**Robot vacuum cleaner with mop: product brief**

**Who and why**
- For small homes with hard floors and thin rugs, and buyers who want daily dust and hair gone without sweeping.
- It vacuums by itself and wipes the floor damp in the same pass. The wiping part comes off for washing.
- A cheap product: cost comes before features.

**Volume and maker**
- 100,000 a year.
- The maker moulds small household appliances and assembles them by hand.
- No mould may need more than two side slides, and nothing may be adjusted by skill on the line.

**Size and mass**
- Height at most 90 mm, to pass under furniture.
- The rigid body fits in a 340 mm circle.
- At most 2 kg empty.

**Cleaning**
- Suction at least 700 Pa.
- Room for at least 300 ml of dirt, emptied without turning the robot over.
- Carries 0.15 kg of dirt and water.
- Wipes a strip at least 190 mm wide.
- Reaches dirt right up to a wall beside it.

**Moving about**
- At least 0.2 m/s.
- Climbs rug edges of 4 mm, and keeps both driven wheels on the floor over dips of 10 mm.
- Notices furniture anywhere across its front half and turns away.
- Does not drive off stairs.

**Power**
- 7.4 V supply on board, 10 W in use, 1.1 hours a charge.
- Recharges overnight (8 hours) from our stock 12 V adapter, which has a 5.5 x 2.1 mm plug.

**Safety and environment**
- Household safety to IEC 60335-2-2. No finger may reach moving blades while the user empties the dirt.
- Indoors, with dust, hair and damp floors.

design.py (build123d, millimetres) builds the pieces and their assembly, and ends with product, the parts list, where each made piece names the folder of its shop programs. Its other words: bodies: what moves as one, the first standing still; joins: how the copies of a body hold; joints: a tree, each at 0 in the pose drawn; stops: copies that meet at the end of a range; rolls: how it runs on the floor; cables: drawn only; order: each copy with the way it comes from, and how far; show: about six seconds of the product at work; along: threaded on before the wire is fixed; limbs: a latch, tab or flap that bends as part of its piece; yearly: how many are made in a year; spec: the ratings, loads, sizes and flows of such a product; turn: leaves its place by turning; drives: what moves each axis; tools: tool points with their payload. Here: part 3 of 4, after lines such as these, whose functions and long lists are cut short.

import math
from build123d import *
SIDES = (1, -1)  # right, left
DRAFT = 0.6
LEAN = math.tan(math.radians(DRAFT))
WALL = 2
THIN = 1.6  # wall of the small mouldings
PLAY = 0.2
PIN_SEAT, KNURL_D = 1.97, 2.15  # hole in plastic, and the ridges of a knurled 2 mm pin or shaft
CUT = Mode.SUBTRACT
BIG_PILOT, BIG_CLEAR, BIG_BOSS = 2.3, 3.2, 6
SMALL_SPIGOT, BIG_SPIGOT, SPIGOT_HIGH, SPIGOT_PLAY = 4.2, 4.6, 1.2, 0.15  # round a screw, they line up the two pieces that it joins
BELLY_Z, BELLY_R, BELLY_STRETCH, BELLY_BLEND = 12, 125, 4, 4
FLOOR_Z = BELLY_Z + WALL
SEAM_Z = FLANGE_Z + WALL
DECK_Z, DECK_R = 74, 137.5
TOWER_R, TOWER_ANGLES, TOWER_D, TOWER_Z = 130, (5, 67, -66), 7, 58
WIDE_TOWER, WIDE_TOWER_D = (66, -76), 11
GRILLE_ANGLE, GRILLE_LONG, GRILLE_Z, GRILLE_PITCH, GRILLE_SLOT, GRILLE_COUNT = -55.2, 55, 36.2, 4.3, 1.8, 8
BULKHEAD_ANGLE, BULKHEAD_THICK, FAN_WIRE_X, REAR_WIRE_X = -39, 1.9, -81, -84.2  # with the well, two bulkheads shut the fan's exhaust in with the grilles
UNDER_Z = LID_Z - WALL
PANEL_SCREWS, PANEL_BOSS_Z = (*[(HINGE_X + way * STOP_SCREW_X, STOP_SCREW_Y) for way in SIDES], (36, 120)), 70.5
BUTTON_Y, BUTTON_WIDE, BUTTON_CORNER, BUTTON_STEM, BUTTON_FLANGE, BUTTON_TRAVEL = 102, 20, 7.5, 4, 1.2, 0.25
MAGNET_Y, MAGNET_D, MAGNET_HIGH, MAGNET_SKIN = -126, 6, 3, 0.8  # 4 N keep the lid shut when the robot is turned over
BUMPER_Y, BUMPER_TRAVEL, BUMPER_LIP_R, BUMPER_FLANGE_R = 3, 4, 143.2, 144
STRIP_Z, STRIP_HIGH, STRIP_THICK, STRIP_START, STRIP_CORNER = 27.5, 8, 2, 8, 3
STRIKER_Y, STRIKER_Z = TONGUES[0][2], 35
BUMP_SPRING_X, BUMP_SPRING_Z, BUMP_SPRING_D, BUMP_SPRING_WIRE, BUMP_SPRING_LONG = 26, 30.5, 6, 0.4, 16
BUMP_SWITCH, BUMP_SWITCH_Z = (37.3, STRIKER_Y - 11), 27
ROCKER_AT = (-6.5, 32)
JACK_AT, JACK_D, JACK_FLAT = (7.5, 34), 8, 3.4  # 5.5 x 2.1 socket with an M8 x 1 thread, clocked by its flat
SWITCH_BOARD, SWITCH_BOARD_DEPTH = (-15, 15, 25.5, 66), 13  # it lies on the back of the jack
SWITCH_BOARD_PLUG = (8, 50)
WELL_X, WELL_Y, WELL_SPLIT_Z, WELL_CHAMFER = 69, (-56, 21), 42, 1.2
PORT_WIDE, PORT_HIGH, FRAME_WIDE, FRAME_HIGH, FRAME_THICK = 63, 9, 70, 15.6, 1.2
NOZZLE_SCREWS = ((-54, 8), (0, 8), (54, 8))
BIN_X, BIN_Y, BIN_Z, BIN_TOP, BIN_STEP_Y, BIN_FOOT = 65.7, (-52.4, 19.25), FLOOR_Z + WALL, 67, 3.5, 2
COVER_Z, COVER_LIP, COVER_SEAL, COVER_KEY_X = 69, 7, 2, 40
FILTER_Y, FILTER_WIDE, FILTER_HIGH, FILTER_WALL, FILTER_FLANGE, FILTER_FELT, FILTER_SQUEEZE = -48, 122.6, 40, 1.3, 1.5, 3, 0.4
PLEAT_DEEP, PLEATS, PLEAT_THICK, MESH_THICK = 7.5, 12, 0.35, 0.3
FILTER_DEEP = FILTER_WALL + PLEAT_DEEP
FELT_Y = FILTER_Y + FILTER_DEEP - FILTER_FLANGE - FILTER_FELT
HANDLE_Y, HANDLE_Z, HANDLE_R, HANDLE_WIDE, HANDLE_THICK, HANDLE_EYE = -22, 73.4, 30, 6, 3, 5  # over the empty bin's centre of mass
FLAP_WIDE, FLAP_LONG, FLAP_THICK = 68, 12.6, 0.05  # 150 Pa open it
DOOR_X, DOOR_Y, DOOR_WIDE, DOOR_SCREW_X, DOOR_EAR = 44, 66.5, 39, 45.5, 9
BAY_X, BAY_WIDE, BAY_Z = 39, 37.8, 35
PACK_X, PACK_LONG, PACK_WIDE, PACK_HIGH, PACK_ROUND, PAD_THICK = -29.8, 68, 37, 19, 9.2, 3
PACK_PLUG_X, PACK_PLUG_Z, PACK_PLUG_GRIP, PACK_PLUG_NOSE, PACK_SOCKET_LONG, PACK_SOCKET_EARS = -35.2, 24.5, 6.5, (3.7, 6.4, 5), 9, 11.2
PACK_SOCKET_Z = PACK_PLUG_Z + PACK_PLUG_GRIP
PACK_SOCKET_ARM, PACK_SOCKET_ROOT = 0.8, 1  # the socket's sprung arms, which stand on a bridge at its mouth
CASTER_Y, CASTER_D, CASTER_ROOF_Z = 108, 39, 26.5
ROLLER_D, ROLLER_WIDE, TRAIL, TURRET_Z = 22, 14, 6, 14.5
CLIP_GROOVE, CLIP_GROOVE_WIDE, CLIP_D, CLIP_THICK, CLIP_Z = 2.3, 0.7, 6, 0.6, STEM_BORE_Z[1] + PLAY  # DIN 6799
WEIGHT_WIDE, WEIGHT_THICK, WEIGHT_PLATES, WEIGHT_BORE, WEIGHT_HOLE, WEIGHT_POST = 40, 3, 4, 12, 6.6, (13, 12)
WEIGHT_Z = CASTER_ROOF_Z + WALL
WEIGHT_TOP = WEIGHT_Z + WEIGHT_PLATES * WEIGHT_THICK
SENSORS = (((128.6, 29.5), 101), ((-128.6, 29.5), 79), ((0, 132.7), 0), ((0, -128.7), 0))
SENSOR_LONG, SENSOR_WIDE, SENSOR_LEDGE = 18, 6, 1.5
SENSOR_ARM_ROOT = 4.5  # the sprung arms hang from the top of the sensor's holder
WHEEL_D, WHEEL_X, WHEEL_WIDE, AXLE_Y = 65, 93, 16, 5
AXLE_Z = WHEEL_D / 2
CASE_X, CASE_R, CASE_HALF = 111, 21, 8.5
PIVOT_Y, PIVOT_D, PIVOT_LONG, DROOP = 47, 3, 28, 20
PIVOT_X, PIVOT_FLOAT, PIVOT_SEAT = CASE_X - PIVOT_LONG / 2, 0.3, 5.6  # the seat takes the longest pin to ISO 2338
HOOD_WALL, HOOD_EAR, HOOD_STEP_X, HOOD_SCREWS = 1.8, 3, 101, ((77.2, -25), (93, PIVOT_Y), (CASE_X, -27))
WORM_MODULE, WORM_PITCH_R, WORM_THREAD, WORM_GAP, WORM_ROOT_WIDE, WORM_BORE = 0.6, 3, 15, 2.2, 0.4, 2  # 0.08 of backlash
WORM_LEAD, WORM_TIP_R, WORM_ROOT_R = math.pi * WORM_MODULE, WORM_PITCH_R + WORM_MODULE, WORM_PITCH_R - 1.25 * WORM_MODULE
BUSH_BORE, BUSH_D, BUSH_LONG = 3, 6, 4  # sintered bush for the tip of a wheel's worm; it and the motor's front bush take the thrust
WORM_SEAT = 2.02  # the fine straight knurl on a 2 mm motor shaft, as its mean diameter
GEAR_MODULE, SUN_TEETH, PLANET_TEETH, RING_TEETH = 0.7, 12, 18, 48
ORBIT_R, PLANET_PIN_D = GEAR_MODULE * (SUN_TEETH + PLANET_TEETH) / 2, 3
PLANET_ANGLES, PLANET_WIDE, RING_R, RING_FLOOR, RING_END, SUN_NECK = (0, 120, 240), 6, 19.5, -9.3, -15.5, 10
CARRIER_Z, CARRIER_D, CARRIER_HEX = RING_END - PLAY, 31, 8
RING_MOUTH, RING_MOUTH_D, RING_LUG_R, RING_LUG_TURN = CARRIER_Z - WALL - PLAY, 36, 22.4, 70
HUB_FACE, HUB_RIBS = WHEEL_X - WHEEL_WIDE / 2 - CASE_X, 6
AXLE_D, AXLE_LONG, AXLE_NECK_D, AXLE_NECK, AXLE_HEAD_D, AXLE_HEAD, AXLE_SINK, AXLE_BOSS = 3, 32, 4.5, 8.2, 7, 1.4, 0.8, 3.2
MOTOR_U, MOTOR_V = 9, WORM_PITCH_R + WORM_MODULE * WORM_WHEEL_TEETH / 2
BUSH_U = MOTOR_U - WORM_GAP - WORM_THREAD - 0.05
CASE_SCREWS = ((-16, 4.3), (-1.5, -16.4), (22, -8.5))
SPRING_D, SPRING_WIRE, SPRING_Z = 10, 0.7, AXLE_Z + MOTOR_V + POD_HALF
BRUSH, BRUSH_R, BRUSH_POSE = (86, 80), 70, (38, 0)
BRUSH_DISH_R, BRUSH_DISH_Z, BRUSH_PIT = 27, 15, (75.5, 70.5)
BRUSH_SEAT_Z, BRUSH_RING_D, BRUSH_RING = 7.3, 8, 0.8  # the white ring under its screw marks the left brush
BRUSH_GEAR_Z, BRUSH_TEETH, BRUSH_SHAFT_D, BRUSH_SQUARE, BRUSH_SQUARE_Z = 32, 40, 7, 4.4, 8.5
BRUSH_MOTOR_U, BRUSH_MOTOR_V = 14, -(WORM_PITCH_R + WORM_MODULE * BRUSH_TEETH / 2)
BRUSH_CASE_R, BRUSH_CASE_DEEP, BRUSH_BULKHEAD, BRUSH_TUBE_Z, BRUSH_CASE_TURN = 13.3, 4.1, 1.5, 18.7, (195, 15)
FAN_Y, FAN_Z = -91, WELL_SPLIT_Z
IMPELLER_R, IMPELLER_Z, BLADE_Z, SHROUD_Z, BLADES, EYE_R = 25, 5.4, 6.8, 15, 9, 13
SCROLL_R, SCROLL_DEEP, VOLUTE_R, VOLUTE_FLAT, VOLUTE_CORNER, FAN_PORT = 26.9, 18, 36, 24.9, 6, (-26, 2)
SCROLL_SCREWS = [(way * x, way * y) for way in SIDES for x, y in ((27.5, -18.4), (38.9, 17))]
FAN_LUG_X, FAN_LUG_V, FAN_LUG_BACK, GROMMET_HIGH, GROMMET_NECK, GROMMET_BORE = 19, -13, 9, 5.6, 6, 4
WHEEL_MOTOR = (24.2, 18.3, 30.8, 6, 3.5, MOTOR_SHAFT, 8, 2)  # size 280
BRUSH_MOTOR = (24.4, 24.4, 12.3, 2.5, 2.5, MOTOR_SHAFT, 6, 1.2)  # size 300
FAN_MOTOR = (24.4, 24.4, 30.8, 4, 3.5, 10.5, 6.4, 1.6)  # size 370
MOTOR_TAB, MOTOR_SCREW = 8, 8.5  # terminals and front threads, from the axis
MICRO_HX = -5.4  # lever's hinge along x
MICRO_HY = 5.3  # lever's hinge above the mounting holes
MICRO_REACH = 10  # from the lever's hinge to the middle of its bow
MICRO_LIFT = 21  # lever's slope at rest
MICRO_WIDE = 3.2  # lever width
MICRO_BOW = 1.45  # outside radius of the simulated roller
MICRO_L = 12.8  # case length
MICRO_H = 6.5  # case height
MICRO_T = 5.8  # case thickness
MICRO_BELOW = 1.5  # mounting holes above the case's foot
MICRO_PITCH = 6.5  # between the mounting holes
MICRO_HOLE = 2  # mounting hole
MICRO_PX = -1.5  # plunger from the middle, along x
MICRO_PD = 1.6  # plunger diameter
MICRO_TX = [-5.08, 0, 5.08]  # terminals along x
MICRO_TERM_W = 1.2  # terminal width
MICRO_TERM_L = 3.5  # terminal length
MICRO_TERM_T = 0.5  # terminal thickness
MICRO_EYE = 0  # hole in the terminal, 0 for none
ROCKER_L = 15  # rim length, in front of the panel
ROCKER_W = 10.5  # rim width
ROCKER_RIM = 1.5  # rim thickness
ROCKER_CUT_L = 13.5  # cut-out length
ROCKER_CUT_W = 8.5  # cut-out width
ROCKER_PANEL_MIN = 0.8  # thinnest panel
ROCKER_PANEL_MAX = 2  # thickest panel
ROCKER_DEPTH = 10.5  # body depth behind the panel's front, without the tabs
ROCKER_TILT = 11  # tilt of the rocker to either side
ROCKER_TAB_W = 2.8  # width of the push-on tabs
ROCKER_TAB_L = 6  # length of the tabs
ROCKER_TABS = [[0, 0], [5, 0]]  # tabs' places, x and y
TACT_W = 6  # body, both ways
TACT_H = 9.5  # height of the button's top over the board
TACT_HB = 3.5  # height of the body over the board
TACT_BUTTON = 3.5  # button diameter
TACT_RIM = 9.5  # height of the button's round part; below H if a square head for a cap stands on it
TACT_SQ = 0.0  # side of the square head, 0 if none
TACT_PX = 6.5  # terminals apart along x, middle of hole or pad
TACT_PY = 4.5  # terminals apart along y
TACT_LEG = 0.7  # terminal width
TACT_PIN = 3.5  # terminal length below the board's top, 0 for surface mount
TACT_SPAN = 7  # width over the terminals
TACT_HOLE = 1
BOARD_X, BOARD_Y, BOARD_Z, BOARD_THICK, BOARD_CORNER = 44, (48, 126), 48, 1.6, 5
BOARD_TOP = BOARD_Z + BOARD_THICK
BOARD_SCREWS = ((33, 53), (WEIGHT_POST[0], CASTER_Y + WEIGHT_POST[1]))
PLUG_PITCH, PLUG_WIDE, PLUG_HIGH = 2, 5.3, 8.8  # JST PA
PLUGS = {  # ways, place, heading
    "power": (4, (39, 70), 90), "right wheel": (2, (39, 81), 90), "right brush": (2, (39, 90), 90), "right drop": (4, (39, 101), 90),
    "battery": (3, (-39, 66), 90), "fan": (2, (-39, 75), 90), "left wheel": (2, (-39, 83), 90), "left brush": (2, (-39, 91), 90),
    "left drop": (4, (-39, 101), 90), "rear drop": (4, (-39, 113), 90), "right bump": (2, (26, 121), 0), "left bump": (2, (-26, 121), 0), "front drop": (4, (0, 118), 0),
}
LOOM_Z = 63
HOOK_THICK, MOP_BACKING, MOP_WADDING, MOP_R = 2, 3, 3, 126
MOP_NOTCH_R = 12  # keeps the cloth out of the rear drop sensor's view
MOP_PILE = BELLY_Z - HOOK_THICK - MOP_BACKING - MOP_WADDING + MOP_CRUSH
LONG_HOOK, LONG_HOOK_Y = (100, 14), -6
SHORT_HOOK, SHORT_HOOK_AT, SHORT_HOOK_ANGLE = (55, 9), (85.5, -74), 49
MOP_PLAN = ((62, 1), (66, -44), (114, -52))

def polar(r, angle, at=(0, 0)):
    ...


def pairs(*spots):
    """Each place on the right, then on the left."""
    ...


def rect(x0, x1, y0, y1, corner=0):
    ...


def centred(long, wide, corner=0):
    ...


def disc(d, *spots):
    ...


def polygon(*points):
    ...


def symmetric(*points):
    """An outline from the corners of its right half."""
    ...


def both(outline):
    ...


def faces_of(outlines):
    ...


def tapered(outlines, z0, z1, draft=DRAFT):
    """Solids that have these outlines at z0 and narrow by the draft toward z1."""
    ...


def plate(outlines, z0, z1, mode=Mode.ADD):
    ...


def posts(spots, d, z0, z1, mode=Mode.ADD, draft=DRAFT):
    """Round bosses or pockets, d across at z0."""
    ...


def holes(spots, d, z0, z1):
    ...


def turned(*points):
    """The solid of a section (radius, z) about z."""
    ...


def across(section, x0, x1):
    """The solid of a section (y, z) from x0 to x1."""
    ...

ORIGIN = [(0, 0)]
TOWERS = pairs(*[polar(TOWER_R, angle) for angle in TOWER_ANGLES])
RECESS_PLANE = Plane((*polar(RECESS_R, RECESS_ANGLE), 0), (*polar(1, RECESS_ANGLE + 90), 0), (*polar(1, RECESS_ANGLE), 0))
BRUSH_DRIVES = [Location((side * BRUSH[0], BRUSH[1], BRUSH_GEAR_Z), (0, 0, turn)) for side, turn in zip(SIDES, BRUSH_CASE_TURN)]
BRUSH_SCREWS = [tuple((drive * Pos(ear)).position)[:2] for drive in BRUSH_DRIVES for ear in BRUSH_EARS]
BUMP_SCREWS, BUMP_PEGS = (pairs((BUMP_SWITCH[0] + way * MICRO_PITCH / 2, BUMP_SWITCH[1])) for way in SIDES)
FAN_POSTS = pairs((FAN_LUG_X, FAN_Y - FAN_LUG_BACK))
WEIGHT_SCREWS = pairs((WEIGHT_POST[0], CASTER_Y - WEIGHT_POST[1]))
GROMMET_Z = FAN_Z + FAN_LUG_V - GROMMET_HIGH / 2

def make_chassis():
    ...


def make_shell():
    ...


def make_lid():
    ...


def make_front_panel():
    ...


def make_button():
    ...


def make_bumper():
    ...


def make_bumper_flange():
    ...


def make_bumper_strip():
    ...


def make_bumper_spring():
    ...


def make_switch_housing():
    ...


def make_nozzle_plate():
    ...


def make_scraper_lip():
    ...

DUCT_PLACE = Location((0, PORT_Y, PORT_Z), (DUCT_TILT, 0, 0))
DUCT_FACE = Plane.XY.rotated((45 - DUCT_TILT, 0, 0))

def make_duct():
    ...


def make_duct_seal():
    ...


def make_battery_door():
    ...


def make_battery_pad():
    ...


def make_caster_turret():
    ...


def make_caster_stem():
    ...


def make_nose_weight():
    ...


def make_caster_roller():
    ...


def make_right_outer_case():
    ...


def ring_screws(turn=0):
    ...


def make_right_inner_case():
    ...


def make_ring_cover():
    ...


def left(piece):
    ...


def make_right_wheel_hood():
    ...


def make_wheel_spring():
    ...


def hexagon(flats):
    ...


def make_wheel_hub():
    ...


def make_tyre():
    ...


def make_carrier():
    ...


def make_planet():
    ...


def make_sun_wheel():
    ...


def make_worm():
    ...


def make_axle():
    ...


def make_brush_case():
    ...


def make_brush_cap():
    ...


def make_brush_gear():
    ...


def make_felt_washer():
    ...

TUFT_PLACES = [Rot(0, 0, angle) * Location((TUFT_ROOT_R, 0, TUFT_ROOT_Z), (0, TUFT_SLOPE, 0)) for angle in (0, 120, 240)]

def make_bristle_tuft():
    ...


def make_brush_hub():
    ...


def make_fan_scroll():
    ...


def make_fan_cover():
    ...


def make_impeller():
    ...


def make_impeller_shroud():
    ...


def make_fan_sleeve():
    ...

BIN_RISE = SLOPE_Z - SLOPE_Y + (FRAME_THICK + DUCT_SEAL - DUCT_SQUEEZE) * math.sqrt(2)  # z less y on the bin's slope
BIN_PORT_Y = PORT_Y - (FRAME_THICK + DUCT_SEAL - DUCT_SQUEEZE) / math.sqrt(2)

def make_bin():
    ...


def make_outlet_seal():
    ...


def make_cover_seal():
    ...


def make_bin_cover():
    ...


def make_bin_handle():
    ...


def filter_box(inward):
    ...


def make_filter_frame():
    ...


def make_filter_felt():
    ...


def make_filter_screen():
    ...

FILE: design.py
def make_inlet_flap():
    with BuildPart() as flap:
        plate(centred(FLAP_WIDE, FLAP_LONG, 1), 0, FLAP_THICK)
    return flap.part


def make_long_hook_strip():
    with BuildPart() as strip:
        plate(centred(*LONG_HOOK, 0.5), 0, HOOK_THICK)
    return strip.part


def make_short_hook_strip():
    with BuildPart() as strip:
        plate(centred(*SHORT_HOOK, 0.5), 0, HOOK_THICK)
    return strip.part


def mop_outline(inward):
    with BuildSketch() as outline:
        with BuildLine():
            Polyline(*[(-x, y) for x, y in MOP_PLAN[::-1]], *MOP_PLAN)
            ThreePointArc(MOP_PLAN[-1], (0, -MOP_R), (-MOP_PLAN[-1][0], MOP_PLAN[-1][1]))
        make_face()
        fillet(outline.vertices(), 5)
        if inward:
            offset(amount=-inward)
    return outline.sketch - disc(2 * (MOP_NOTCH_R + inward), SENSORS[3][0])


def make_mop_backing():
    with BuildPart() as backing:
        plate(mop_outline(0), 0, MOP_BACKING)
    return backing.part


def make_mop_wadding():
    with BuildPart() as wadding:  # it holds the water
        plate(mop_outline(0.5), 0, MOP_WADDING)
    return wadding.part


def make_mop_pile():
    with BuildPart() as pile:
        plate(mop_outline(2), 0, MOP_PILE)
    return pile.part


def make_main_board():
    with BuildPart() as board:
        plate(rect(-BOARD_X, BOARD_X, *BOARD_Y, BOARD_CORNER), 0, BOARD_THICK)
        holes(pairs(*BOARD_SCREWS), BIG_CLEAR, 0, BOARD_THICK)
        holes(pairs(*[(TACT_PX / 2, BUTTON_Y + way * TACT_PY / 2) for way in SIDES]), TACT_HOLE, 0, BOARD_THICK)
    return board.part


SWITCH_TAGS = [*[(ROCKER_AT[0], ROCKER_AT[1] + along) for along, _ in ROCKER_TABS], (JACK_AT[0], JACK_AT[1] + 2.4), (JACK_AT[0], JACK_AT[1] - 2.4)]
ROCKER_SLOT, JACK_SLOT = (3.4, 1.2), (3.8, 1.6)  # the rocker's tabs place the board, and the jack's tags have 0.4 of play all round


def make_switch_board():
    with BuildPart() as board:
        plate(rect(*SWITCH_BOARD, 1), 0, BOARD_THICK)
        with BuildSketch():
            for tags, slot in ((SWITCH_TAGS[:2], ROCKER_SLOT), (SWITCH_TAGS[2:], JACK_SLOT)):
                with Locations(*[(-x, y) for x, y in tags]):
                    SlotOverall(*slot)
        extrude(amount=BOARD_THICK, mode=CUT)
    return board.part


# Bought parts


def can_motor(d, flats, long, cap, tabs, shaft, boss, boss_high, thread=0):
    with BuildPart() as motor:
        plate(disc(d) & centred(d + 1, flats + 0.01), cap - long, 0)
        fillet(motor.faces().sort_by(Axis.Z)[-1].edges(), 0.9)
        plate(disc(d - 1) & centred(d, flats - 0.99), -long, cap - long)
        posts(ORIGIN, boss, -long - tabs / 2, boss_high, draft=0)
        holes(ORIGIN, 2.04, -boss_high - 1, boss_high)
        plate(both(Pos(MOTOR_TAB, 0) * centred(0.4, 2.4)), -long - tabs, -long)
        if thread:
            holes(pairs((MOTOR_SCREW, 0)), thread, -6, 0)
    return motor.part


def knurl(z0, z1):
    """Six ridges along a 2 mm pin."""
    posts([polar(KNURL_D / 2 - 0.15, 60 * k) for k in range(6)], 0.3, z0, z1, draft=0)


def motor_shaft(motor, for_worm=True):
    with BuildPart() as shaft:
        posts(ORIGIN, 2, -motor[7] - 0.9, motor[5], draft=0)
        if for_worm:
            posts(ORIGIN, WORM_SEAT, WORM_GAP + 0.5, motor[5], draft=0)
        chamfer(shaft.edges().group_by(Axis.Z)[-1], 0.6 if for_worm else 0.2)
        if not for_worm:
            knurl(3, motor[5] - 1)
    return shaft.part


def pan_screw(d, long, head, high, point=0.8, washer=0):
    """Pan head with a cross recess; the shank points to -z."""
    tip = [(d * 0.1, -long), (d / 2, point * d - long)] if point else [(d / 2 - 0.35, -long), (d / 2, 0.35 - long)]
    with BuildPart() as screw:
        add(turned((0, -long), *tip, (d / 2, 0), (head / 2, 0), (head / 2, high * 0.55), (head * 0.33, high), (0, high)))
        if washer:
            posts(ORIGIN, washer, 0, 0.6, draft=0)
        plate(centred(head * 0.5, head * 0.12) + centred(head * 0.12, head * 0.5), high * 0.4, high, CUT)
    return screw.part


def dowel(d, long):
    with BuildPart() as pin:
        posts(ORIGIN, d, 0, long, draft=0)
        chamfer(pin.edges().filter_by(GeomType.CIRCLE), d / 10)
    return pin.part


def hinge_pin(long):
    with BuildPart() as pin:
        add(dowel(2, long))
        knurl(long - 3.2, long - 0.3)
    return pin.part


def make_worm_bush():
    with BuildPart() as bush:
        plate(disc(BUSH_D) - disc(BUSH_BORE), 0, BUSH_LONG)
        chamfer(bush.edges().filter_by(GeomType.CIRCLE), 0.2)
    return bush.part


def make_caster_clip():
    with BuildPart() as clip:
        plate(disc(CLIP_D) - disc(CLIP_GROOVE) - symmetric((0.97, 0), (0.97, 1), (1.8, CLIP_D / 2)), 0, CLIP_THICK)
    return clip.part


def make_pleat_pack():
    size = filter_box(FILTER_WALL).bounding_box()
    folds = [(size.min.Y + size.size.Y * k / (2 * PLEATS), k % 2) for k in range(2 * PLEATS + 1)]
    fold = PLEAT_THICK * math.hypot(1, 2 * PLEATS * PLEAT_DEEP / size.size.Y)  # the paper's thickness along the flow
    rear = [(y, front * (PLEAT_DEEP - fold)) for y, front in folds]
    with BuildPart() as pack:
        add(across(polygon(*rear, *[(y, z + fold) for y, z in rear[::-1]]), size.min.X, size.max.X))
        plate(filter_box(FILTER_WALL) - filter_box(FILTER_WALL + 0.4), 0, PLEAT_DEEP)
    return pack.part


def make_magnet():
    with BuildPart() as magnet:
        posts(ORIGIN, MAGNET_D, 0, MAGNET_HIGH, draft=0)
        chamfer(magnet.edges().filter_by(GeomType.CIRCLE), 0.15)
    return magnet.part

def make_battery_connector():
    roof, ear = BAY_Z - PACK_SOCKET_Z, PACK_SOCKET_EARS / 2
    body, back = 8, ear - PACK_SOCKET_ARM
    arm = polygon((back, 0), (ear, 0), (ear, roof + WALL), (ear + 0.5, roof + WALL), (ear, PACK_SOCKET_LONG), (back, PACK_SOCKET_LONG))
    with BuildPart() as socket:
        plate(centred(PLUG_WIDE, body), 0, PACK_SOCKET_LONG)
        plate(centred(PLUG_WIDE + 1.2, PACK_SOCKET_EARS + 2.4), roof - 1.5, roof)
        plate(centred(4, PACK_SOCKET_EARS), 0, PACK_SOCKET_ROOT)
        with BuildSketch(Plane.YZ):
            add(faces_of(both(arm)))
        extrude(amount=2, both=True)
        plate([rect(-PLUG_WIDE, PLUG_WIDE, way * body / 2, way * back) for way in SIDES], PACK_SOCKET_ROOT, roof, CUT)  # slots free the arms
        plate(plug_nose(), 0, PACK_PLUG_NOSE[2] + PLAY, CUT)
    return socket.part


def plug_nose(tight=0):
    wide, long, _ = PACK_PLUG_NOSE
    return centred(wide + tight, long + tight) - Pos(wide / 2, long / 2) * centred(1.6, 1.6)  # keyed by one corner


def make_battery_plug():
    with BuildPart() as plug:
        plate(centred(PLUG_WIDE, 8), 0, PACK_PLUG_GRIP)
        plate(centred(PLUG_WIDE, 9.6), 0, 1.2)  # a ridge for the fingertips
        plate(plug_nose(0.04), PACK_PLUG_GRIP, PACK_PLUG_GRIP + PACK_PLUG_NOSE[2])
    return plug.part


def make_battery():
    with BuildPart() as pack:
        add(across(Pos(0, PACK_HIGH / 2) * centred(PACK_WIDE, PACK_HIGH, PACK_ROUND), 0, PACK_LONG))
    return pack.part


def make_drop_sensor():
    long, wide = SENSOR_LONG - PLAY, SENSOR_WIDE - PLAY
    with BuildPart() as sensor:
        plate(centred(long, wide), -5, 0)
        plate(centred(long + 4, wide), 0, 1.5)
        plate(centred(long, 4.4), 1.5, 6)
        for way in SIDES:  # sprung barbs and the two lenses
            with BuildSketch(Plane.XZ):
                add(polygon((way * long / 2, -SENSOR_LEDGE), (way * (long / 2 + 0.5), -SENSOR_LEDGE), (way * long / 2, -4)))
            extrude(amount=2, both=True)
        plate(both(rect(long / 2 - 1.9, long / 2 - 0.9, -wide, wide)), -5, SENSOR_ARM_ROOT, CUT)
        posts(pairs((3.2, 0)), 3, -5, -6, draft=25)
    return sensor.part


def make_micro_case():
    top = MICRO_H - MICRO_BELOW
    with BuildPart() as case:
        with Locations((0, top - MICRO_H / 2, MICRO_T / 2)):
            Box(MICRO_L, MICRO_H, MICRO_T)
        chamfer(case.edges().filter_by(Axis.Z), 0.4)
        with Locations((-MICRO_PITCH / 2, 0, MICRO_T / 2), (MICRO_PITCH / 2, 0, MICRO_T / 2)):
            Cylinder(MICRO_HOLE / 2, MICRO_T, mode=Mode.SUBTRACT)
        with Locations((MICRO_PX - 0.2, top - 1.4, MICRO_T / 2)):
            Box(MICRO_PD + 1.4, 2.8, MICRO_PD + 0.1, mode=Mode.SUBTRACT)  # the plunger's guide
        with Locations((MICRO_HX, MICRO_HY, MICRO_T / 2)):
            Cylinder(0.65, MICRO_WIDE + 0.2, mode=Mode.SUBTRACT)  # groove for the lever's hinge
        with BuildSketch(Plane.XY.offset(MICRO_T - 1.2)):
            with Locations((0, top - MICRO_H / 2)):
                Rectangle(MICRO_L, MICRO_H)
                Rectangle(MICRO_L - 0.4, MICRO_H - 0.4, mode=Mode.SUBTRACT)
        extrude(amount=0.15, mode=Mode.SUBTRACT)  # joint of case and cover
    return case.part


def make_micro_lever():
    under = (MICRO_PX - MICRO_HX) * math.tan(math.radians(MICRO_LIFT)) + MICRO_HY  # the lever's height over the plunger
    foot = MICRO_H - MICRO_BELOW - 1
    with BuildPart() as lever:
        with Locations(Location((MICRO_HX, MICRO_HY, MICRO_T / 2), (0, 0, MICRO_LIFT))):
            Cylinder(0.6, MICRO_WIDE)  # rolled end, the hinge
            with Locations(((MICRO_REACH - MICRO_BOW + 0.3) / 2, 0, 0)):
                Box(MICRO_REACH - MICRO_BOW + 0.3, 0.3, MICRO_WIDE)
            add(tapered((disc(2 * MICRO_BOW, (MICRO_REACH, 0)) - disc(2 * MICRO_BOW - 0.6, (MICRO_REACH, 0))) & rect(0, 2 * MICRO_REACH, 0, 2 * MICRO_BOW), -MICRO_WIDE / 2, MICRO_WIDE / 2, 0))
        with Locations(Location((MICRO_PX, (under - 0.1 + foot) / 2, MICRO_T / 2), (90, 0, 0))):
            Cylinder(MICRO_PD / 2, under - 0.1 - foot)  # the plunger, which follows the lever
    return lever.part


def make_micro_terminals():
    with BuildPart() as tabs:
        with Locations(*[(x, -MICRO_BELOW - MICRO_TERM_L / 2, MICRO_T / 2) for x in MICRO_TX]):
            Box(MICRO_TERM_T, MICRO_TERM_L, MICRO_TERM_W)
        if MICRO_EYE:
            with Locations(*[Location((x, -MICRO_BELOW - MICRO_TERM_L + 2.2, MICRO_T / 2), (0, 90, 0)) for x in MICRO_TX]):
                Cylinder(MICRO_EYE / 2, 2, mode=Mode.SUBTRACT)
    return tabs.part


def make_rocker_housing():
    with BuildPart() as housing:
        with Locations((0, 0, ROCKER_RIM / 2)):
            Box(ROCKER_L, ROCKER_W, ROCKER_RIM)
        fillet(housing.edges().filter_by(Axis.Z), 1)
        chamfer(housing.faces().sort_by(Axis.Z)[-1].edges(), 0.5)
        with Locations((0, 0, -ROCKER_DEPTH / 2)):
            Box(ROCKER_CUT_L - 0.3, ROCKER_CUT_W - 0.3, ROCKER_DEPTH)
        with BuildSketch(Plane.XZ):  # snap wedges at both ends; their slopes take every panel thickness
            end = ROCKER_CUT_L / 2 - 0.2
            Polygon((end, -ROCKER_PANEL_MIN), (end + 0.75, -ROCKER_PANEL_MAX - 0.4), (end, -ROCKER_DEPTH * 0.65), align=None)
            mirror(about=Plane.YZ)
        extrude(amount=ROCKER_CUT_W * 0.22, both=True)
        with Locations((0, 0, -2.5 - ROCKER_L / 10)):  # well for the rocker
            Box(ROCKER_CUT_L - 2.3, ROCKER_CUT_W - 1.7, ROCKER_L, align=(Align.CENTER, Align.CENTER, Align.MIN), mode=Mode.SUBTRACT)
        with Locations(Location((0, 0, ROCKER_RIM / 2), (90, 0, 0))):
            Cylinder(0.65, ROCKER_CUT_W - 0.8, mode=Mode.SUBTRACT)  # the rocker's pivots snap in here
        with Locations(*[(x, y, -ROCKER_DEPTH - ROCKER_TAB_L / 2) for x, y in ROCKER_TABS]):
            Box(0.8, ROCKER_TAB_W, ROCKER_TAB_L)
        with Locations(*[Location((x, y, -ROCKER_DEPTH - ROCKER_TAB_L * 0.6), (0, 90, 0)) for x, y in ROCKER_TABS]):
            Cylinder(ROCKER_TAB_W / 7, 2, mode=Mode.SUBTRACT)
    return housing.part


def make_rocker_rocker():
    r, slope = ROCKER_CUT_L / 2 - 1.3, math.tan(math.radians(ROCKER_TILT))
    top = ROCKER_RIM / 2 + 0.3  # height of the V's bottom above the pivot
    with BuildPart() as level:
        with BuildSketch(Plane.XZ):
            Circle(r)
            Polygon((0, top), (r, top + r * slope), (r, -2), (-r, -2), (-r, top + r * slope), align=None, mode=Mode.INTERSECT)
        extrude(amount=ROCKER_CUT_W / 2 - 1, both=True)
        with Locations(Location((0, 0, 0), (90, 0, 0))):
            Cylinder(0.6, ROCKER_CUT_W - 0.9)
        with BuildSketch(Plane(Location((0.55 * r, 0, top + 0.55 * r * slope), (0, -ROCKER_TILT, 0)))):
            Rectangle(r * 0.4, 0.6)  # I: on
        extrude(amount=-0.2, mode=Mode.SUBTRACT)
        with BuildSketch(Plane(Location((-0.55 * r, 0, top + 0.55 * r * slope), (0, ROCKER_TILT, 0)))):
            Circle(r * 0.2)  # O: off
            Circle(r * 0.2 - 0.5, mode=Mode.SUBTRACT)
        extrude(amount=-0.2, mode=Mode.SUBTRACT)
    with BuildPart() as rocker:
        with Locations(Location((0, 0, ROCKER_RIM / 2), (0, -ROCKER_TILT, 0))):
            add(level.part)
    return rocker.part


def make_tact_body():
    side, pin = TACT_W / 2, TACT_PX / 2
    leg = [(side - 0.3, 1), (side - 0.3, 1.3), (side + 0.7, 1.3), (side + 0.7, 0.3), (TACT_SPAN / 2, 0.3), (TACT_SPAN / 2, 0), (side + 0.4, 0), (side + 0.4, 1)]
    if TACT_PIN:  # kinked, so that it holds in the board until it is soldered
        leg = [(side - 0.3, 1), (side - 0.3, 1.3), (pin + 0.15, 1.3), (pin + 0.15, 0), (TACT_SPAN / 2, -1), (pin + 0.15, -2), (pin + 0.1, -TACT_PIN),
               (pin - 0.1, -TACT_PIN), (pin - 0.15, -2), (TACT_SPAN / 2 - 0.3, -1), (pin - 0.15, 0), (pin - 0.15, 1)]
    with BuildPart() as body:
        with Locations((0, 0, (TACT_HB - 0.4) / 2)):
            Box(TACT_W, TACT_W, TACT_HB - 0.4)
        with Locations((0, 0, TACT_HB - 0.2)):
            Box(TACT_W - 0.3, TACT_W - 0.3, 0.4)  # the steel cover
        with Locations(*[(s * 0.38 * TACT_W, t * 0.38 * TACT_W, TACT_HB + 0.1) for s in (-1, 1) for t in (-1, 1)]):
            Cylinder(0.07 * TACT_W, 0.2)  # the pegs that rivet it on
        with Locations((0, 0, TACT_HB)):
            Cylinder(TACT_BUTTON / 2 + 0.1, 2.6, mode=Mode.SUBTRACT)
        for y in (-TACT_PY / 2, TACT_PY / 2):
            with BuildSketch(Plane.XZ.offset(y)):
                with BuildLine():
                    Polyline(*leg, close=True)
                make_face()
                mirror(about=Plane.YZ)
            extrude(amount=TACT_LEG / 2, both=True)
    return body.part


def make_tact_button():
    with BuildPart() as button:
        with Locations((0, 0, TACT_HB - 0.8)):
            Cylinder(TACT_BUTTON / 2, TACT_RIM - TACT_HB + 0.8, align=(Align.CENTER, Align.CENTER, Align.MIN))
        chamfer(button.faces().sort_by(Axis.Z)[-1].edges(), 0.15)
        if TACT_SQ:
            with Locations((0, 0, (TACT_RIM + TACT_H) / 2)):
                Box(TACT_SQ, TACT_SQ, TACT_H - TACT_RIM)  # a cap presses onto it
    return button.part


def make_jack():
    with BuildPart() as jack:
        add(turned((0, -SWITCH_BOARD_DEPTH), (3.25, -SWITCH_BOARD_DEPTH), (3.25, -8), (JACK_D / 2, -8), (JACK_D / 2, 0), (5, 0), (5, 1.6), (4.6, 2), (2.85, 2), (2.85, -7), (1, -7), (1, 0.5), (0, 1)))
        plate(centred(JACK_D, JACK_D + 2) - rect(-JACK_D, JACK_D, -JACK_FLAT, JACK_D), -8, 0, CUT)
        plate([Pos(0, y - JACK_AT[1]) * centred(2.9, 0.4) for _, y in SWITCH_TAGS[2:]], -16.5, -SWITCH_BOARD_DEPTH)
    return jack.part


def make_jack_nut():
    with BuildPart() as nut:
        plate(hexagon(13) - disc(JACK_D), 0, 4)
    return nut.part


def make_grommet():
    low, high = (GROMMET_HIGH - THIN) / 2, (GROMMET_HIGH + THIN) / 2
    with BuildPart() as grommet:
        add(turned((GROMMET_BORE / 2, 0), (4.2, 0), (4.7, 0.6), (4.7, low), (GROMMET_NECK / 2, low), (GROMMET_NECK / 2, high), (4.7, high), (4.7, GROMMET_HIGH - 0.6), (4.2, GROMMET_HIGH), (GROMMET_BORE / 2, GROMMET_HIGH)))
    return grommet.part


def make_brush_ring():
    with BuildPart() as ring:
        plate(disc(BRUSH_RING_D) - disc(2.7), 0, BRUSH_RING)
    return ring.part


def connector(ways):
    # A keyed socket with its plug in it, as one piece
    long = PLUG_PITCH * (ways - 1)
    with BuildPart() as socket:
        plate(centred(long + 4, PLUG_WIDE), 0, 6.8)
        plate(Pos(0, -PLUG_WIDE / 2) * centred(long + 0.6, 1), 2, 6.8, CUT)
        plate(centred(long + 2.8, 3.3), 6.8, PLUG_HIGH - 1)
        plate(centred(long + 3.8, 4), PLUG_HIGH - 1, PLUG_HIGH)
    return socket.part


# Places

FLIP = Rot(180, 0, 0)
UNITS = [Location(Plane((side * CASE_X, AXLE_Y, AXLE_Z), (0, side, 0), (side, 0, 0))) for side in SIDES]
WHEEL_MOTORS = [Location(Plane((side * CASE_X, AXLE_Y + MOTOR_U, AXLE_Z + MOTOR_V), (0, 0, -1), (0, -1, 0))) for side in SIDES]
BRUSH_MOTORS = [drive * Location(Plane((BRUSH_MOTOR_U, BRUSH_MOTOR_V, 0), (0, 1, 0), (-1, 0, 0))) for drive in BRUSH_DRIVES]
BRUSHES = [Location((side * BRUSH[0], BRUSH[1], 0), (0, 0, pose)) for side, pose in zip(SIDES, BRUSH_POSE)]
WORMS = [motor * Location((0, 0, WORM_GAP), (0, 0, -360 * (MOTOR_U - WORM_GAP) / WORM_LEAD)) for motor in WHEEL_MOTORS]
WORMS += [motor * Location((0, 0, WORM_GAP), (0, 0, BRUSH_TEETH * (pose - turn) - 360 * (BRUSH_MOTOR_U - WORM_GAP) / WORM_LEAD)) for motor, pose, turn in zip(BRUSH_MOTORS, BRUSH_POSE, BRUSH_CASE_TURN)]
RING_COVERS = [unit * Location((0, 0, RING_MOUTH), (0, 0, 90 + side * (RING_LUG_TURN - 90))) for side, unit in zip(SIDES, UNITS)]
PLANETS = [unit * Rot(0, 0, angle) * Pos(ORBIT_R, 0, CARRIER_Z) for unit in UNITS for angle in PLANET_ANGLES]
FAN = Location(Plane((0, FAN_Y, FAN_Z), (-1, 0, 0), (0, 1, 0)))
RECESS = Location(RECESS_PLANE)
ROCKER = RECESS * Location((*ROCKER_AT, 0), (0, 0, 90))
SWITCH_BOARD_PLACE = RECESS * Location((0, 0, -SWITCH_BOARD_DEPTH), (0, 180, 0))
BUMP_SWITCHES = [Pos(*BUMP_SWITCH, BUMP_SWITCH_Z), Location((-BUMP_SWITCH[0], BUMP_SWITCH[1], BUMP_SWITCH_Z + MICRO_T), (0, 180, 0))]
ROLLER_AT = (0, CASTER_Y - TRAIL, ROLLER_D / 2)
FILTER = Location(Plane((0, FILTER_Y, 0), (-1, 0, 0), (0, 1, 0)))
OUTLET = Location((0, BIN_Y[0] + (BIN_TOP - FAN_Z) * LEAN, FAN_Z), (90 + DRAFT, 0, 0))
FLAP_Y = BIN_PORT_Y + 0.2
FLAP = Location((0, FLAP_Y, FLAP_Y + BIN_RISE + THIN * math.sqrt(2)), (45, 0, 0))
PLUG_PLACES = {name: Location((*at, BOARD_TOP), (0, 0, heading)) for name, (_, at, heading) in PLUGS.items()}
PLUG_PLACES["switch"] = SWITCH_BOARD_PLACE * Pos(*SWITCH_BOARD_PLUG, BOARD_THICK)
WAYS = {name: ways for name, (ways, _, _) in PLUGS.items()} | {"switch": 4}


def plugs(ways):
    return [place for name, place in PLUG_PLACES.items() if WAYS[name] == ways]


if __name__ == "__main__":
    big_screw, small_screw, long_screw = pan_screw(2.9, 9.5, 5.5, 2.4), pan_screw(2.2, 6.5, 4.2, 1.8), pan_screw(2.2, 9.5, 4.2, 1.8)
    washer_screw, motor_screw = pan_screw(2.2, 6.5, 4.2, 1.8, washer=8), pan_screw(3, 5, 5.6, 2.4, point=0)
    wheel_motor, brush_motor, wheel_shaft, brush_shaft = can_motor(*WHEEL_MOTOR), can_motor(*BRUSH_MOTOR, thread=2), motor_shaft(WHEEL_MOTOR), motor_shaft(BRUSH_MOTOR)
    outer_case, inner_case, hood = make_right_outer_case(), make_right_inner_case(), make_right_wheel_hood()
    worm, sun, planet, carrier, hub, tyre, axle = make_worm(), make_sun_wheel(), make_planet(), make_carrier(), make_wheel_hub(), make_tyre(), make_axle()
    ring_cover, bush, weight = make_ring_cover(), make_worm_bush(), make_nose_weight()
    brush_case, brush_cap, brush_gear, brush_hub, bristles = make_brush_case(), make_brush_cap(), make_brush_gear(), make_brush_hub(), make_bristle_tuft()
    short_pin, pivot_pin, felt, grommet, sensor = hinge_pin(10), dowel(PIVOT_D, PIVOT_LONG), make_felt_washer(), make_grommet(), make_drop_sensor()
    wheel_spring, bumper_spring, bump_switch, bump_lever, bump_tags = make_wheel_spring(), make_bumper_spring(), make_micro_case(), make_micro_lever(), make_micro_terminals()
    short_hook, plug_2, plug_3, plug_4 = make_short_hook_strip(), connector(2), connector(3), connector(4)
    assembly = Compound(children=[
        Pos() * make_chassis(),  # Chassis-1
        Pos() * make_shell(),  # Shell-1
        Pos() * make_lid(),  # Lid-1
        *[Pos(0, MAGNET_Y, z - MAGNET_HIGH) * make_magnet() for z in (UNDER_Z, DECK_Z - MAGNET_SKIN)],  # Magnet
        Pos() * make_front_panel(),  # Front panel-1
        Pos(0, BUTTON_Y, UNDER_Z) * make_button(),  # Button-1
        *[Pos(*spot, PANEL_BOSS_Z - THIN) * FLIP * small_screw for spot in pairs(*PANEL_SCREWS)],  # Panel screw
        *[Pos(*spot, TOWER_Z) * FLIP * big_screw for spot in TOWERS + pairs(WIDE_TOWER)],  # Shell screw
        Pos(0, BUMPER_Y, 0) * make_bumper(),  # Bumper-1
        Pos(0, BUMPER_Y, 0) * make_bumper_flange(),  # Bumper flange-1
        Pos(0, BUMPER_Y, STRIP_Z) * make_bumper_strip(),  # Bumper strip-1
        *[Location((*spot, BUMP_SPRING_Z), (90, 0, 0)) * bumper_spring for spot in pairs((BUMP_SPRING_X, STRIKER_Y))],  # Bumper spring
        *[place * bump_switch for place in BUMP_SWITCHES],  # Bump switch
        *[place * bump_lever for place in BUMP_SWITCHES],  # Bump switch lever
        *[place * bump_tags for place in BUMP_SWITCHES],  # Bump switch terminals
        *[Pos(*spot, BUMP_SWITCH_Z + MICRO_T) * pan_screw(1.7, 10, 3.2, 1.4) for spot in BUMP_SCREWS],  # Bump switch screw
        *[Location((*at, SEAM_Z), (0, 0, heading)) * sensor for at, heading in SENSORS],  # Drop sensor
        RECESS * make_switch_housing(),  # Switch housing-1
        ROCKER * make_rocker_housing(),  # Rocker switch-1
        ROCKER * make_rocker_rocker(),  # Rocker-1
        RECESS * Pos(JACK_AT) * make_jack(),  # Charging jack-1
        RECESS * Location((*JACK_AT, -THIN - 4), (0, 0, 30)) * make_jack_nut(),  # Jack nut-1
        SWITCH_BOARD_PLACE * make_switch_board(),  # Switch board-1
        Pos(0, 0, BOARD_Z) * make_main_board(),  # Main board-1
        *[Pos(*spot, BOARD_TOP) * big_screw for spot in pairs(*BOARD_SCREWS)],  # Board screw
        Pos(0, BUTTON_Y, BOARD_TOP) * make_tact_body(),  # Tact switch-1
        Pos(0, BUTTON_Y, BOARD_TOP) * make_tact_button(),  # Tact plunger-1
        *[place * plug_2 for place in plugs(2)],  # Two way connector
        *[place * plug_3 for place in plugs(3)],  # Three way connector
        *[place * plug_4 for place in plugs(4)],  # Four way connector
        Pos(PACK_X, DOOR_Y, FLOOR_Z) * make_battery(),  # Battery-1
        Pos(PACK_PLUG_X, DOOR_Y, PACK_SOCKET_Z) * make_battery_connector(),  # Battery connector-1
        Pos(PACK_PLUG_X, DOOR_Y, PACK_PLUG_Z) * make_battery_plug(),  # Battery plug-1
        Pos(PACK_X + PACK_LONG / 2, DOOR_Y, BAY_Z - PAD_THICK) * make_battery_pad(),  # Battery pad-1
        Pos(0, 0, BELLY_Z) * make_battery_door(),  # Battery door-1
        Pos(DOOR_SCREW_X, DOOR_Y, BELLY_Z + 1) * FLIP * small_screw,  # Door screw-1
        Pos(0, 0, BELLY_Z) * make_nozzle_plate(),  # Nozzle plate-1
        Pos(0, 0, BELLY_Z) * make_scraper_lip(),  # Scraper lip-1
        *[Pos(*spot, BELLY_Z + 1) * FLIP * small_screw for spot in NOZZLE_SCREWS],  # Nozzle screw
        DUCT_PLACE * make_duct(),  # Duct-1
        DUCT_PLACE * Location(DUCT_FACE) * Pos(0, 0, FRAME_THICK) * make_duct_seal(),  # Duct seal-1
        Pos(0, CASTER_Y, 0) * make_caster_turret(),  # Caster turret-1
        Location(ROLLER_AT, (0, 90, 0)) * make_caster_roller(),  # Caster roller-1
        Location(ROLLER_AT, (0, 90, 0)) * Pos(0, 0, -ROLLER_D / 2) * hinge_pin(ROLLER_D),  # Caster pin-1
        Pos(0, CASTER_Y, 0) * make_caster_stem(),  # Caster stem-1
        Pos(0, CASTER_Y, CLIP_Z) * make_caster_clip(),  # Caster clip-1
        *[Pos(0, CASTER_Y, WEIGHT_Z + k * WEIGHT_THICK) * weight for k in range(WEIGHT_PLATES)],  # Nose weight
        *[Pos(*spot, WEIGHT_TOP) * washer_screw for spot in WEIGHT_SCREWS],  # Weight screw
        UNITS[0] * outer_case,  # Right outer case-1
        UNITS[0] * inner_case,  # Right inner case-1
        UNITS[1] * left(outer_case),  # Left outer case-1
        UNITS[1] * left(inner_case),  # Left inner case-1
        *[unit * Pos(side * u, v, SPIGOT_HIGH + THIN) * small_screw for side, unit in zip(SIDES, UNITS) for u, v in CASE_SCREWS],  # Case screw
        *[place * wheel_motor for place in WHEEL_MOTORS],  # Wheel motor
        *[place * wheel_shaft for place in WHEEL_MOTORS],  # Wheel motor shaft
        *[place * worm for place in WORMS],  # Worm
        *[place * Pos(0, 0, MOTOR_U - BUSH_U) * bush for place in WHEEL_MOTORS],  # Worm bush
        *[unit * sun for unit in UNITS],  # Sun wheel
        *[place * Pos(0, 0, PLAY) * planet for place in PLANETS],  # Planet
        *[unit * Pos(0, 0, CARRIER_Z) * carrier for unit in UNITS],  # Carrier
        *[place * ring_cover for place in RING_COVERS],  # Ring cover
        *[place * Pos(*spot, -THIN) * FLIP * small_screw for place in RING_COVERS for spot in ring_screws()],  # Ring cover screw
        *[unit * Pos(0, 0, HUB_FACE) * hub for unit in UNITS],  # Wheel hub
        *[unit * Pos(0, 0, HUB_FACE + WHEEL_WIDE / 2) * tyre for unit in UNITS],  # Tyre
        *[unit * Pos(0, 0, HUB_FACE + AXLE_SINK) * axle for unit in UNITS],  # Axle
        *[Location((side * PIVOT_X, PIVOT_Y, SEAM_Z), (0, side * 90, 0)) * pivot_pin for side in SIDES],  # Pivot pin
        *[Pos(side * CASE_X, AXLE_Y, SPRING_Z) * wheel_spring for side in SIDES],  # Wheel spring
        Pos() * hood,  # Right wheel hood-1
        Pos() * left(hood),  # Left wheel hood-1
        *[Pos(*spot, SEAM_Z + HOOD_EAR) * big_screw for spot in pairs(*HOOD_SCREWS)],  # Hood screw
        *[drive * brush_case for drive in BRUSH_DRIVES],  # Brush case
        *[drive * brush_cap for drive in BRUSH_DRIVES],  # Brush cap
        *[Pos(*spot, BRUSH_GEAR_Z + SPIGOT_HIGH + THIN) * long_screw for spot in BRUSH_SCREWS],  # Brush case screw
        *[place * brush_motor for place in BRUSH_MOTORS],  # Brush motor
        *[place * brush_shaft for place in BRUSH_MOTORS],  # Brush motor shaft
        *[place * Pos(-MOTOR_SCREW, 0, BRUSH_BULKHEAD) * pan_screw(2, 4, 4, 1.6, point=0) for place in BRUSH_MOTORS],  # Brush motor screw
        *[place * Pos(0, 0, BRUSH_GEAR_Z) * brush_gear for place in BRUSHES],  # Brush gear
        *[place * Pos(0, 0, BRUSH_DISH_Z + WALL) * felt for place in BRUSHES],  # Felt washer
        *[place * brush_hub for place in BRUSHES],  # Brush hub
        *[place * arm * bristles for place in BRUSHES for arm in TUFT_PLACES],  # Bristle tuft
        *[place * Pos(0, 0, BRUSH_SEAT_Z - under) * FLIP * small_screw for place, under in zip(BRUSHES, (0, BRUSH_RING))],  # Brush screw
        BRUSHES[1] * Pos(0, 0, BRUSH_SEAT_Z - BRUSH_RING) * make_brush_ring(),  # Brush ring-1
        FAN * make_fan_scroll(),  # Fan scroll-1
        FAN * Pos(0, 0, SCROLL_DEEP) * make_fan_cover(),  # Fan cover-1
        *[FAN * Pos(*spot, SCROLL_DEEP + THIN) * small_screw for spot in SCROLL_SCREWS],  # Fan cover screw
        FAN * can_motor(*FAN_MOTOR, thread=3),  # Fan motor-1
        FAN * motor_shaft(FAN_MOTOR, for_worm=False),  # Fan motor shaft-1
        *[FAN * Pos(*spot, WALL) * motor_screw for spot in pairs((MOTOR_SCREW, 0))],  # Fan motor screw
        FAN * make_impeller(),  # Impeller-1
        FAN * Pos(0, 0, SHROUD_Z) * make_impeller_shroud(),  # Impeller shroud-1
        FAN * make_fan_sleeve(),  # Fan sleeve-1
        *[Pos(*spot, GROMMET_Z) * grommet for spot in FAN_POSTS],  # Grommet
        *[Pos(*spot, GROMMET_Z + GROMMET_HIGH) * washer_screw for spot in FAN_POSTS],  # Fan mount screw
        Pos() * make_bin(),  # Bin-1
        OUTLET * make_outlet_seal(),  # Outlet seal-1
        Pos() * make_bin_cover(),  # Bin cover-1
        Pos(0, 0, COVER_Z - COVER_SEAL) * make_cover_seal(),  # Cover seal-1
        Pos(0, HANDLE_Y, HANDLE_Z) * make_bin_handle(),  # Bin handle-1
        *[Location((side * (HANDLE_R - HANDLE_WIDE), HANDLE_Y, HANDLE_Z), (0, side * 90, 0)) * short_pin for side in SIDES],  # Handle pin
        FILTER * make_filter_frame(),  # Filter frame-1
        FILTER * Pos(0, 0, FILTER_WALL) * make_pleat_pack(),  # Pleat pack-1
        FILTER * Pos(0, 0, FILTER_DEEP) * make_filter_screen(),  # Filter screen-1
        FILTER * Pos(0, 0, FELT_Y - FILTER_Y) * make_filter_felt(),  # Filter felt-1

        FLAP * make_inlet_flap(),  # Inlet flap-1
        Pos(0, LONG_HOOK_Y, BELLY_Z - HOOK_THICK) * make_long_hook_strip(),  # Long hook strip-1
        *[Location((side * SHORT_HOOK_AT[0], SHORT_HOOK_AT[1], BELLY_Z - HOOK_THICK), (0, 0, side * SHORT_HOOK_ANGLE)) * short_hook for side in SIDES],  # Short hook strip
        Pos(0, 0, MOP_PILE + MOP_WADDING) * make_mop_backing(),  # Mop backing-1
        Pos(0, 0, MOP_PILE) * make_mop_wadding(),  # Mop wadding-1
        Pos() * make_mop_pile(),  # Mop pile-1
    ])


def at(place, *point):
    return list((place * Pos(*point)).position)


def heading_of(place, *way):
    return list((place * Pos(*way)).position - place.position)


def copies(name, first, last=None):
    return [f"{name}-{k}" for k in (range(first, last + 1) if last else range(1, first + 1))]


def lead(d, colour, corners, first="frame"):
    """A wire through these corners, each rounded to a good three diameters."""
    points, through = [Vector(corner) for corner in corners], []
    ways = [(b - a).normalized() for a, b in zip(points, points[1:])]
    for corner, before, after in zip(points[1:], ways, ways[1:]):
        back = 3.2 * d * math.tan(math.radians(before.get_angle(after)) / 2)
        through += [["frame", list(corner - before * max(back, 2)), list(before)], ["frame", list(corner + after * max(back, 2)), list(after)]]
    return {"d": d, "finish": f"{colour} plastic", "through": [[first, list(points[0]), list(ways[0])], *through, ["frame", list(points[-1]), list(ways[-1])]]}


def pin(name, k=None):
    """Where wire k, or a sheathed cable, leaves a plug."""
    return Vector(at(PLUG_PLACES[name], 0 if k is None else PLUG_PITCH * (k - (WAYS[name] - 1) / 2), 0, PLUG_HIGH))


def into(name, k, x=None, y=None, z=LOOM_Z):
    """The last corners of a wire that comes in level from x or y and drops into its plug."""
    end = pin(name, k)
    return [(end.X if x is None else x, end.Y if y is None else y, z), (end.X, end.Y, z), end]


def harness():
    wires, tab_y = [], AXLE_Y + MOTOR_U + WHEEL_MOTOR[2] + WHEEL_MOTOR[4]
    for k, colour in enumerate(("red", "black", "orange", "yellow")):
        start, lane = pin("switch", k), 74 + 1.6 * k
        bend = start + Vector(heading_of(SWITCH_BOARD_PLACE, 0, 0, 10))
        wires.append(lead(1.3, colour, [start, bend, (lane, bend.Y, start.Z), *into("power", k, lane)]))
    for k, colour in enumerate(("red", "black", "white")):
        x, y, z = PACK_PLUG_X, DOOR_Y + PLUG_PITCH * (k - 1), FLOOR_Z + 0.9
        # The pack's leads leave its far end and lie along its rounded edge
        round_y, lane, turn = DOOR_Y - PACK_WIDE / 2 + PACK_ROUND, DOOR_Y - BAY_WIDE / 2 + 3.9 - 1.5 * k, x + 1.5 * (1 - k)
        start = polar(PACK_ROUND, 235 - 12 * k, (round_y, FLOOR_Z + PACK_ROUND))
        wires.append(lead(1.3, colour, [(PACK_X + PACK_LONG - 4, *start), (PACK_X + PACK_LONG - 16, lane, z), (turn, lane, z), (turn, y, z), (x, y, PACK_PLUG_Z)]))
        wires.append(lead(1.3, colour, [(x, y, PACK_SOCKET_Z + PACK_SOCKET_LONG), (x, y, 45), (-48, y + 3.7, 45), *into("battery", k, -48, y + 3.7)]))
    for k, (way, colour) in enumerate(zip(SIDES, ("red", "black"))):
        tab, lane = Vector(at(FAN, way * MOTOR_TAB, 0, -FAN_MOTOR[2] - FAN_MOTOR[4])), -75 - 2 * k
        x, z = FAN_WIRE_X + way * 0.8, WELL_SPLIT_Z - 0.9
        wires.append(lead(1.3, colour, [tab, (tab.X, -134 + 2 * k, FAN_Z), (-24, -134 + 2 * k, z), (-40, -114 + 2 * k, z), (x, -94 + 2 * k, z), (x, -56, z), (lane, -36, z), *into("fan", k, lane)]))
        for side, name, brush_motor_place, switch in zip(SIDES, ("right", "left"), BRUSH_MOTORS, BUMP_SWITCHES):
            x, z = side * CASE_X, AXLE_Z + MOTOR_V + way * MOTOR_TAB
            wires.append(lead(1.1, colour, [(x, tab_y, z), (x, 66, z), (side * 102, 80, 52 + 4 * way), *into(f"{name} wheel", k, side * 88)], f"{name} arm"))
            tag = [at(brush_motor_place, side * way * MOTOR_TAB, 0, -BRUSH_MOTOR[2] - BRUSH_MOTOR[4] - out) for out in (0, 5)]
            wires.append(lead(1.1, colour, [*tag, (side * 48, pin(f"{name} brush", k).Y, 45), *into(f"{name} brush", k, side * 48)]))
            x, y, z = at(switch, MICRO_TX[k], -MICRO_BELOW - MICRO_TERM_L, MICRO_T / 2)
            plug = k if side > 0 else 1 - k
            wires.append(lead(1, "blue", [(x, y, z), (x, y - 6, z), (x, y - 6, 41), (pin(f"{name} bump", plug).X, 130, 41), *into(f"{name} bump", plug, y=130)]))
    for side, name in zip(SIDES, ("right drop", "left drop")):
        x, y = side * SENSORS[0][0][0], SENSORS[0][0][1]
        wires.append(lead(2, "grey", [(x, y, SEAM_Z + 6), (x, y, 66.5), (side * 127, 42, 66.5), (side * 118, 57, 66.5), *into(name, None, side * 80, z=66.5)]))
    # The rear sensor's cable runs under the fan's leads, through their notch and along the bin well
    (x, y), z = SENSORS[3][0], WELL_SPLIT_Z - 1.2
    wires.append(lead(2, "grey", [(x, y, SEAM_Z + 6), (x, y, 38), (-30, -120, 38), (REAR_WIRE_X, -96, z), (REAR_WIRE_X, -56, z), (-79.6, -36, z), (-79.6, 56, 50), (-66, 113, 54), *into("rear drop", None, -52, z=66.5)]))
    x, y = SENSORS[2][0]
    return wires + [lead(2, "grey", [(x, y, SEAM_Z + 6), *into("front drop", None, y=y, z=66.5)])]


def made(name, material="ABS", finish="#23252a plastic", **more):
    return {name: {"folder": name.lower().replace(" ", "_"), "material": material, "finish": finish, **more}}


def bought(name, what, material=None, finish=None, grams=None, **more):
    return {name: {key: value for key, value in dict(bought=what, material=material, finish=finish, grams=grams, **more).items() if value}}


def front_threads(d, pitch, deep):
    return [{"male": False, "d": d, "pitch": pitch, "from": [x, y, 0], "to": [x, y, -deep]} for x, y in pairs((MOTOR_SCREW, 0))]


def locking_screw(d, pitch, long, grams):
    return dict(what=f"pan head screw M{d} x {long} to ISO 7045, with a locking patch", material="steel", finish="zinc steel", grams=grams,
                threads=[{"male": True, "d": d, "pitch": pitch, "from": [0, 0, 0], "to": [0, 0, -long]}])


def put(names, way=(0, 0, 1), travel=60):
    return {"put": [names] if isinstance(names, str) else names, "from": list(way), "travel": travel}


def hinge(name, on, point, axis, **more):
    return {"name": name, "type": "hinge", "on": on, "moves": name, "at": list(point), "axis": list(axis), **more}


def slide(name, on, point, axis, travel, **more):
    return {"name": name, "type": "slide", "on": on, "moves": name, "at": list(point), "axis": list(axis), "range": [0, travel], **more}


UP, DOWN, FRONT, REAR, ACROSS = (0, 0, 1), (0, 0, -1), (0, 1, 0), (0, -1, 0), (1, 0, 0)
OUT, IN = heading_of(RECESS, 0, 0, 1), heading_of(RECESS, 0, 0, -1)
GLOSS, ORANGE, NATURAL = "#2f333b plastic", "#f5a033 plastic", "#efece2 plastic"
WHEEL_MOTOR_NAME = "small brushed DC motor 280, 6 V, 9500 rpm, knurled shaft"
BRUSH_MOTOR_NAME = "small brushed DC motor 300, 6 V, 5000 rpm, knurled shaft"
FAN_MOTOR_NAME = "small brushed DC motor 370, 7.4 V 7 W, 16500 rpm, knurled shaft"
BUMP_SWITCH_NAME = "subminiature microswitch with simulated roller lever, 13 x 6, 3 A, PCB"
ROCKER_NAME = "rectangular rocker switch 15 x 10.5, cut-out 13.5 x 8.5, 1-pole, 3 A"
TACT_NAME = "tactile switch 6 x 6 x 9.5, through-hole, 1.6 N"
WASHER_SCREW = dict(what="washer head tapping screw 2.2 x 6.5", material="steel", finish="zinc steel", grams=0.5, threads=[{"male": True, "d": 2.2, "pitch": -0.99, "from": [0, 0, 0], "to": [0, 0, -6.5]}])
CONNECTORS = copies("Two way connector", len(plugs(2))) + copies("Three way connector", 1) + copies("Four way connector", len(plugs(4)) - 1)
SWITCH_CONNECTOR = f"Four way connector-{len(plugs(4))}"
SLOT_Z = GRILLE_Z + GRILLE_COUNT / 2 * GRILLE_PITCH
PLANET_RATIO = 1 + RING_TEETH / SUN_TEETH
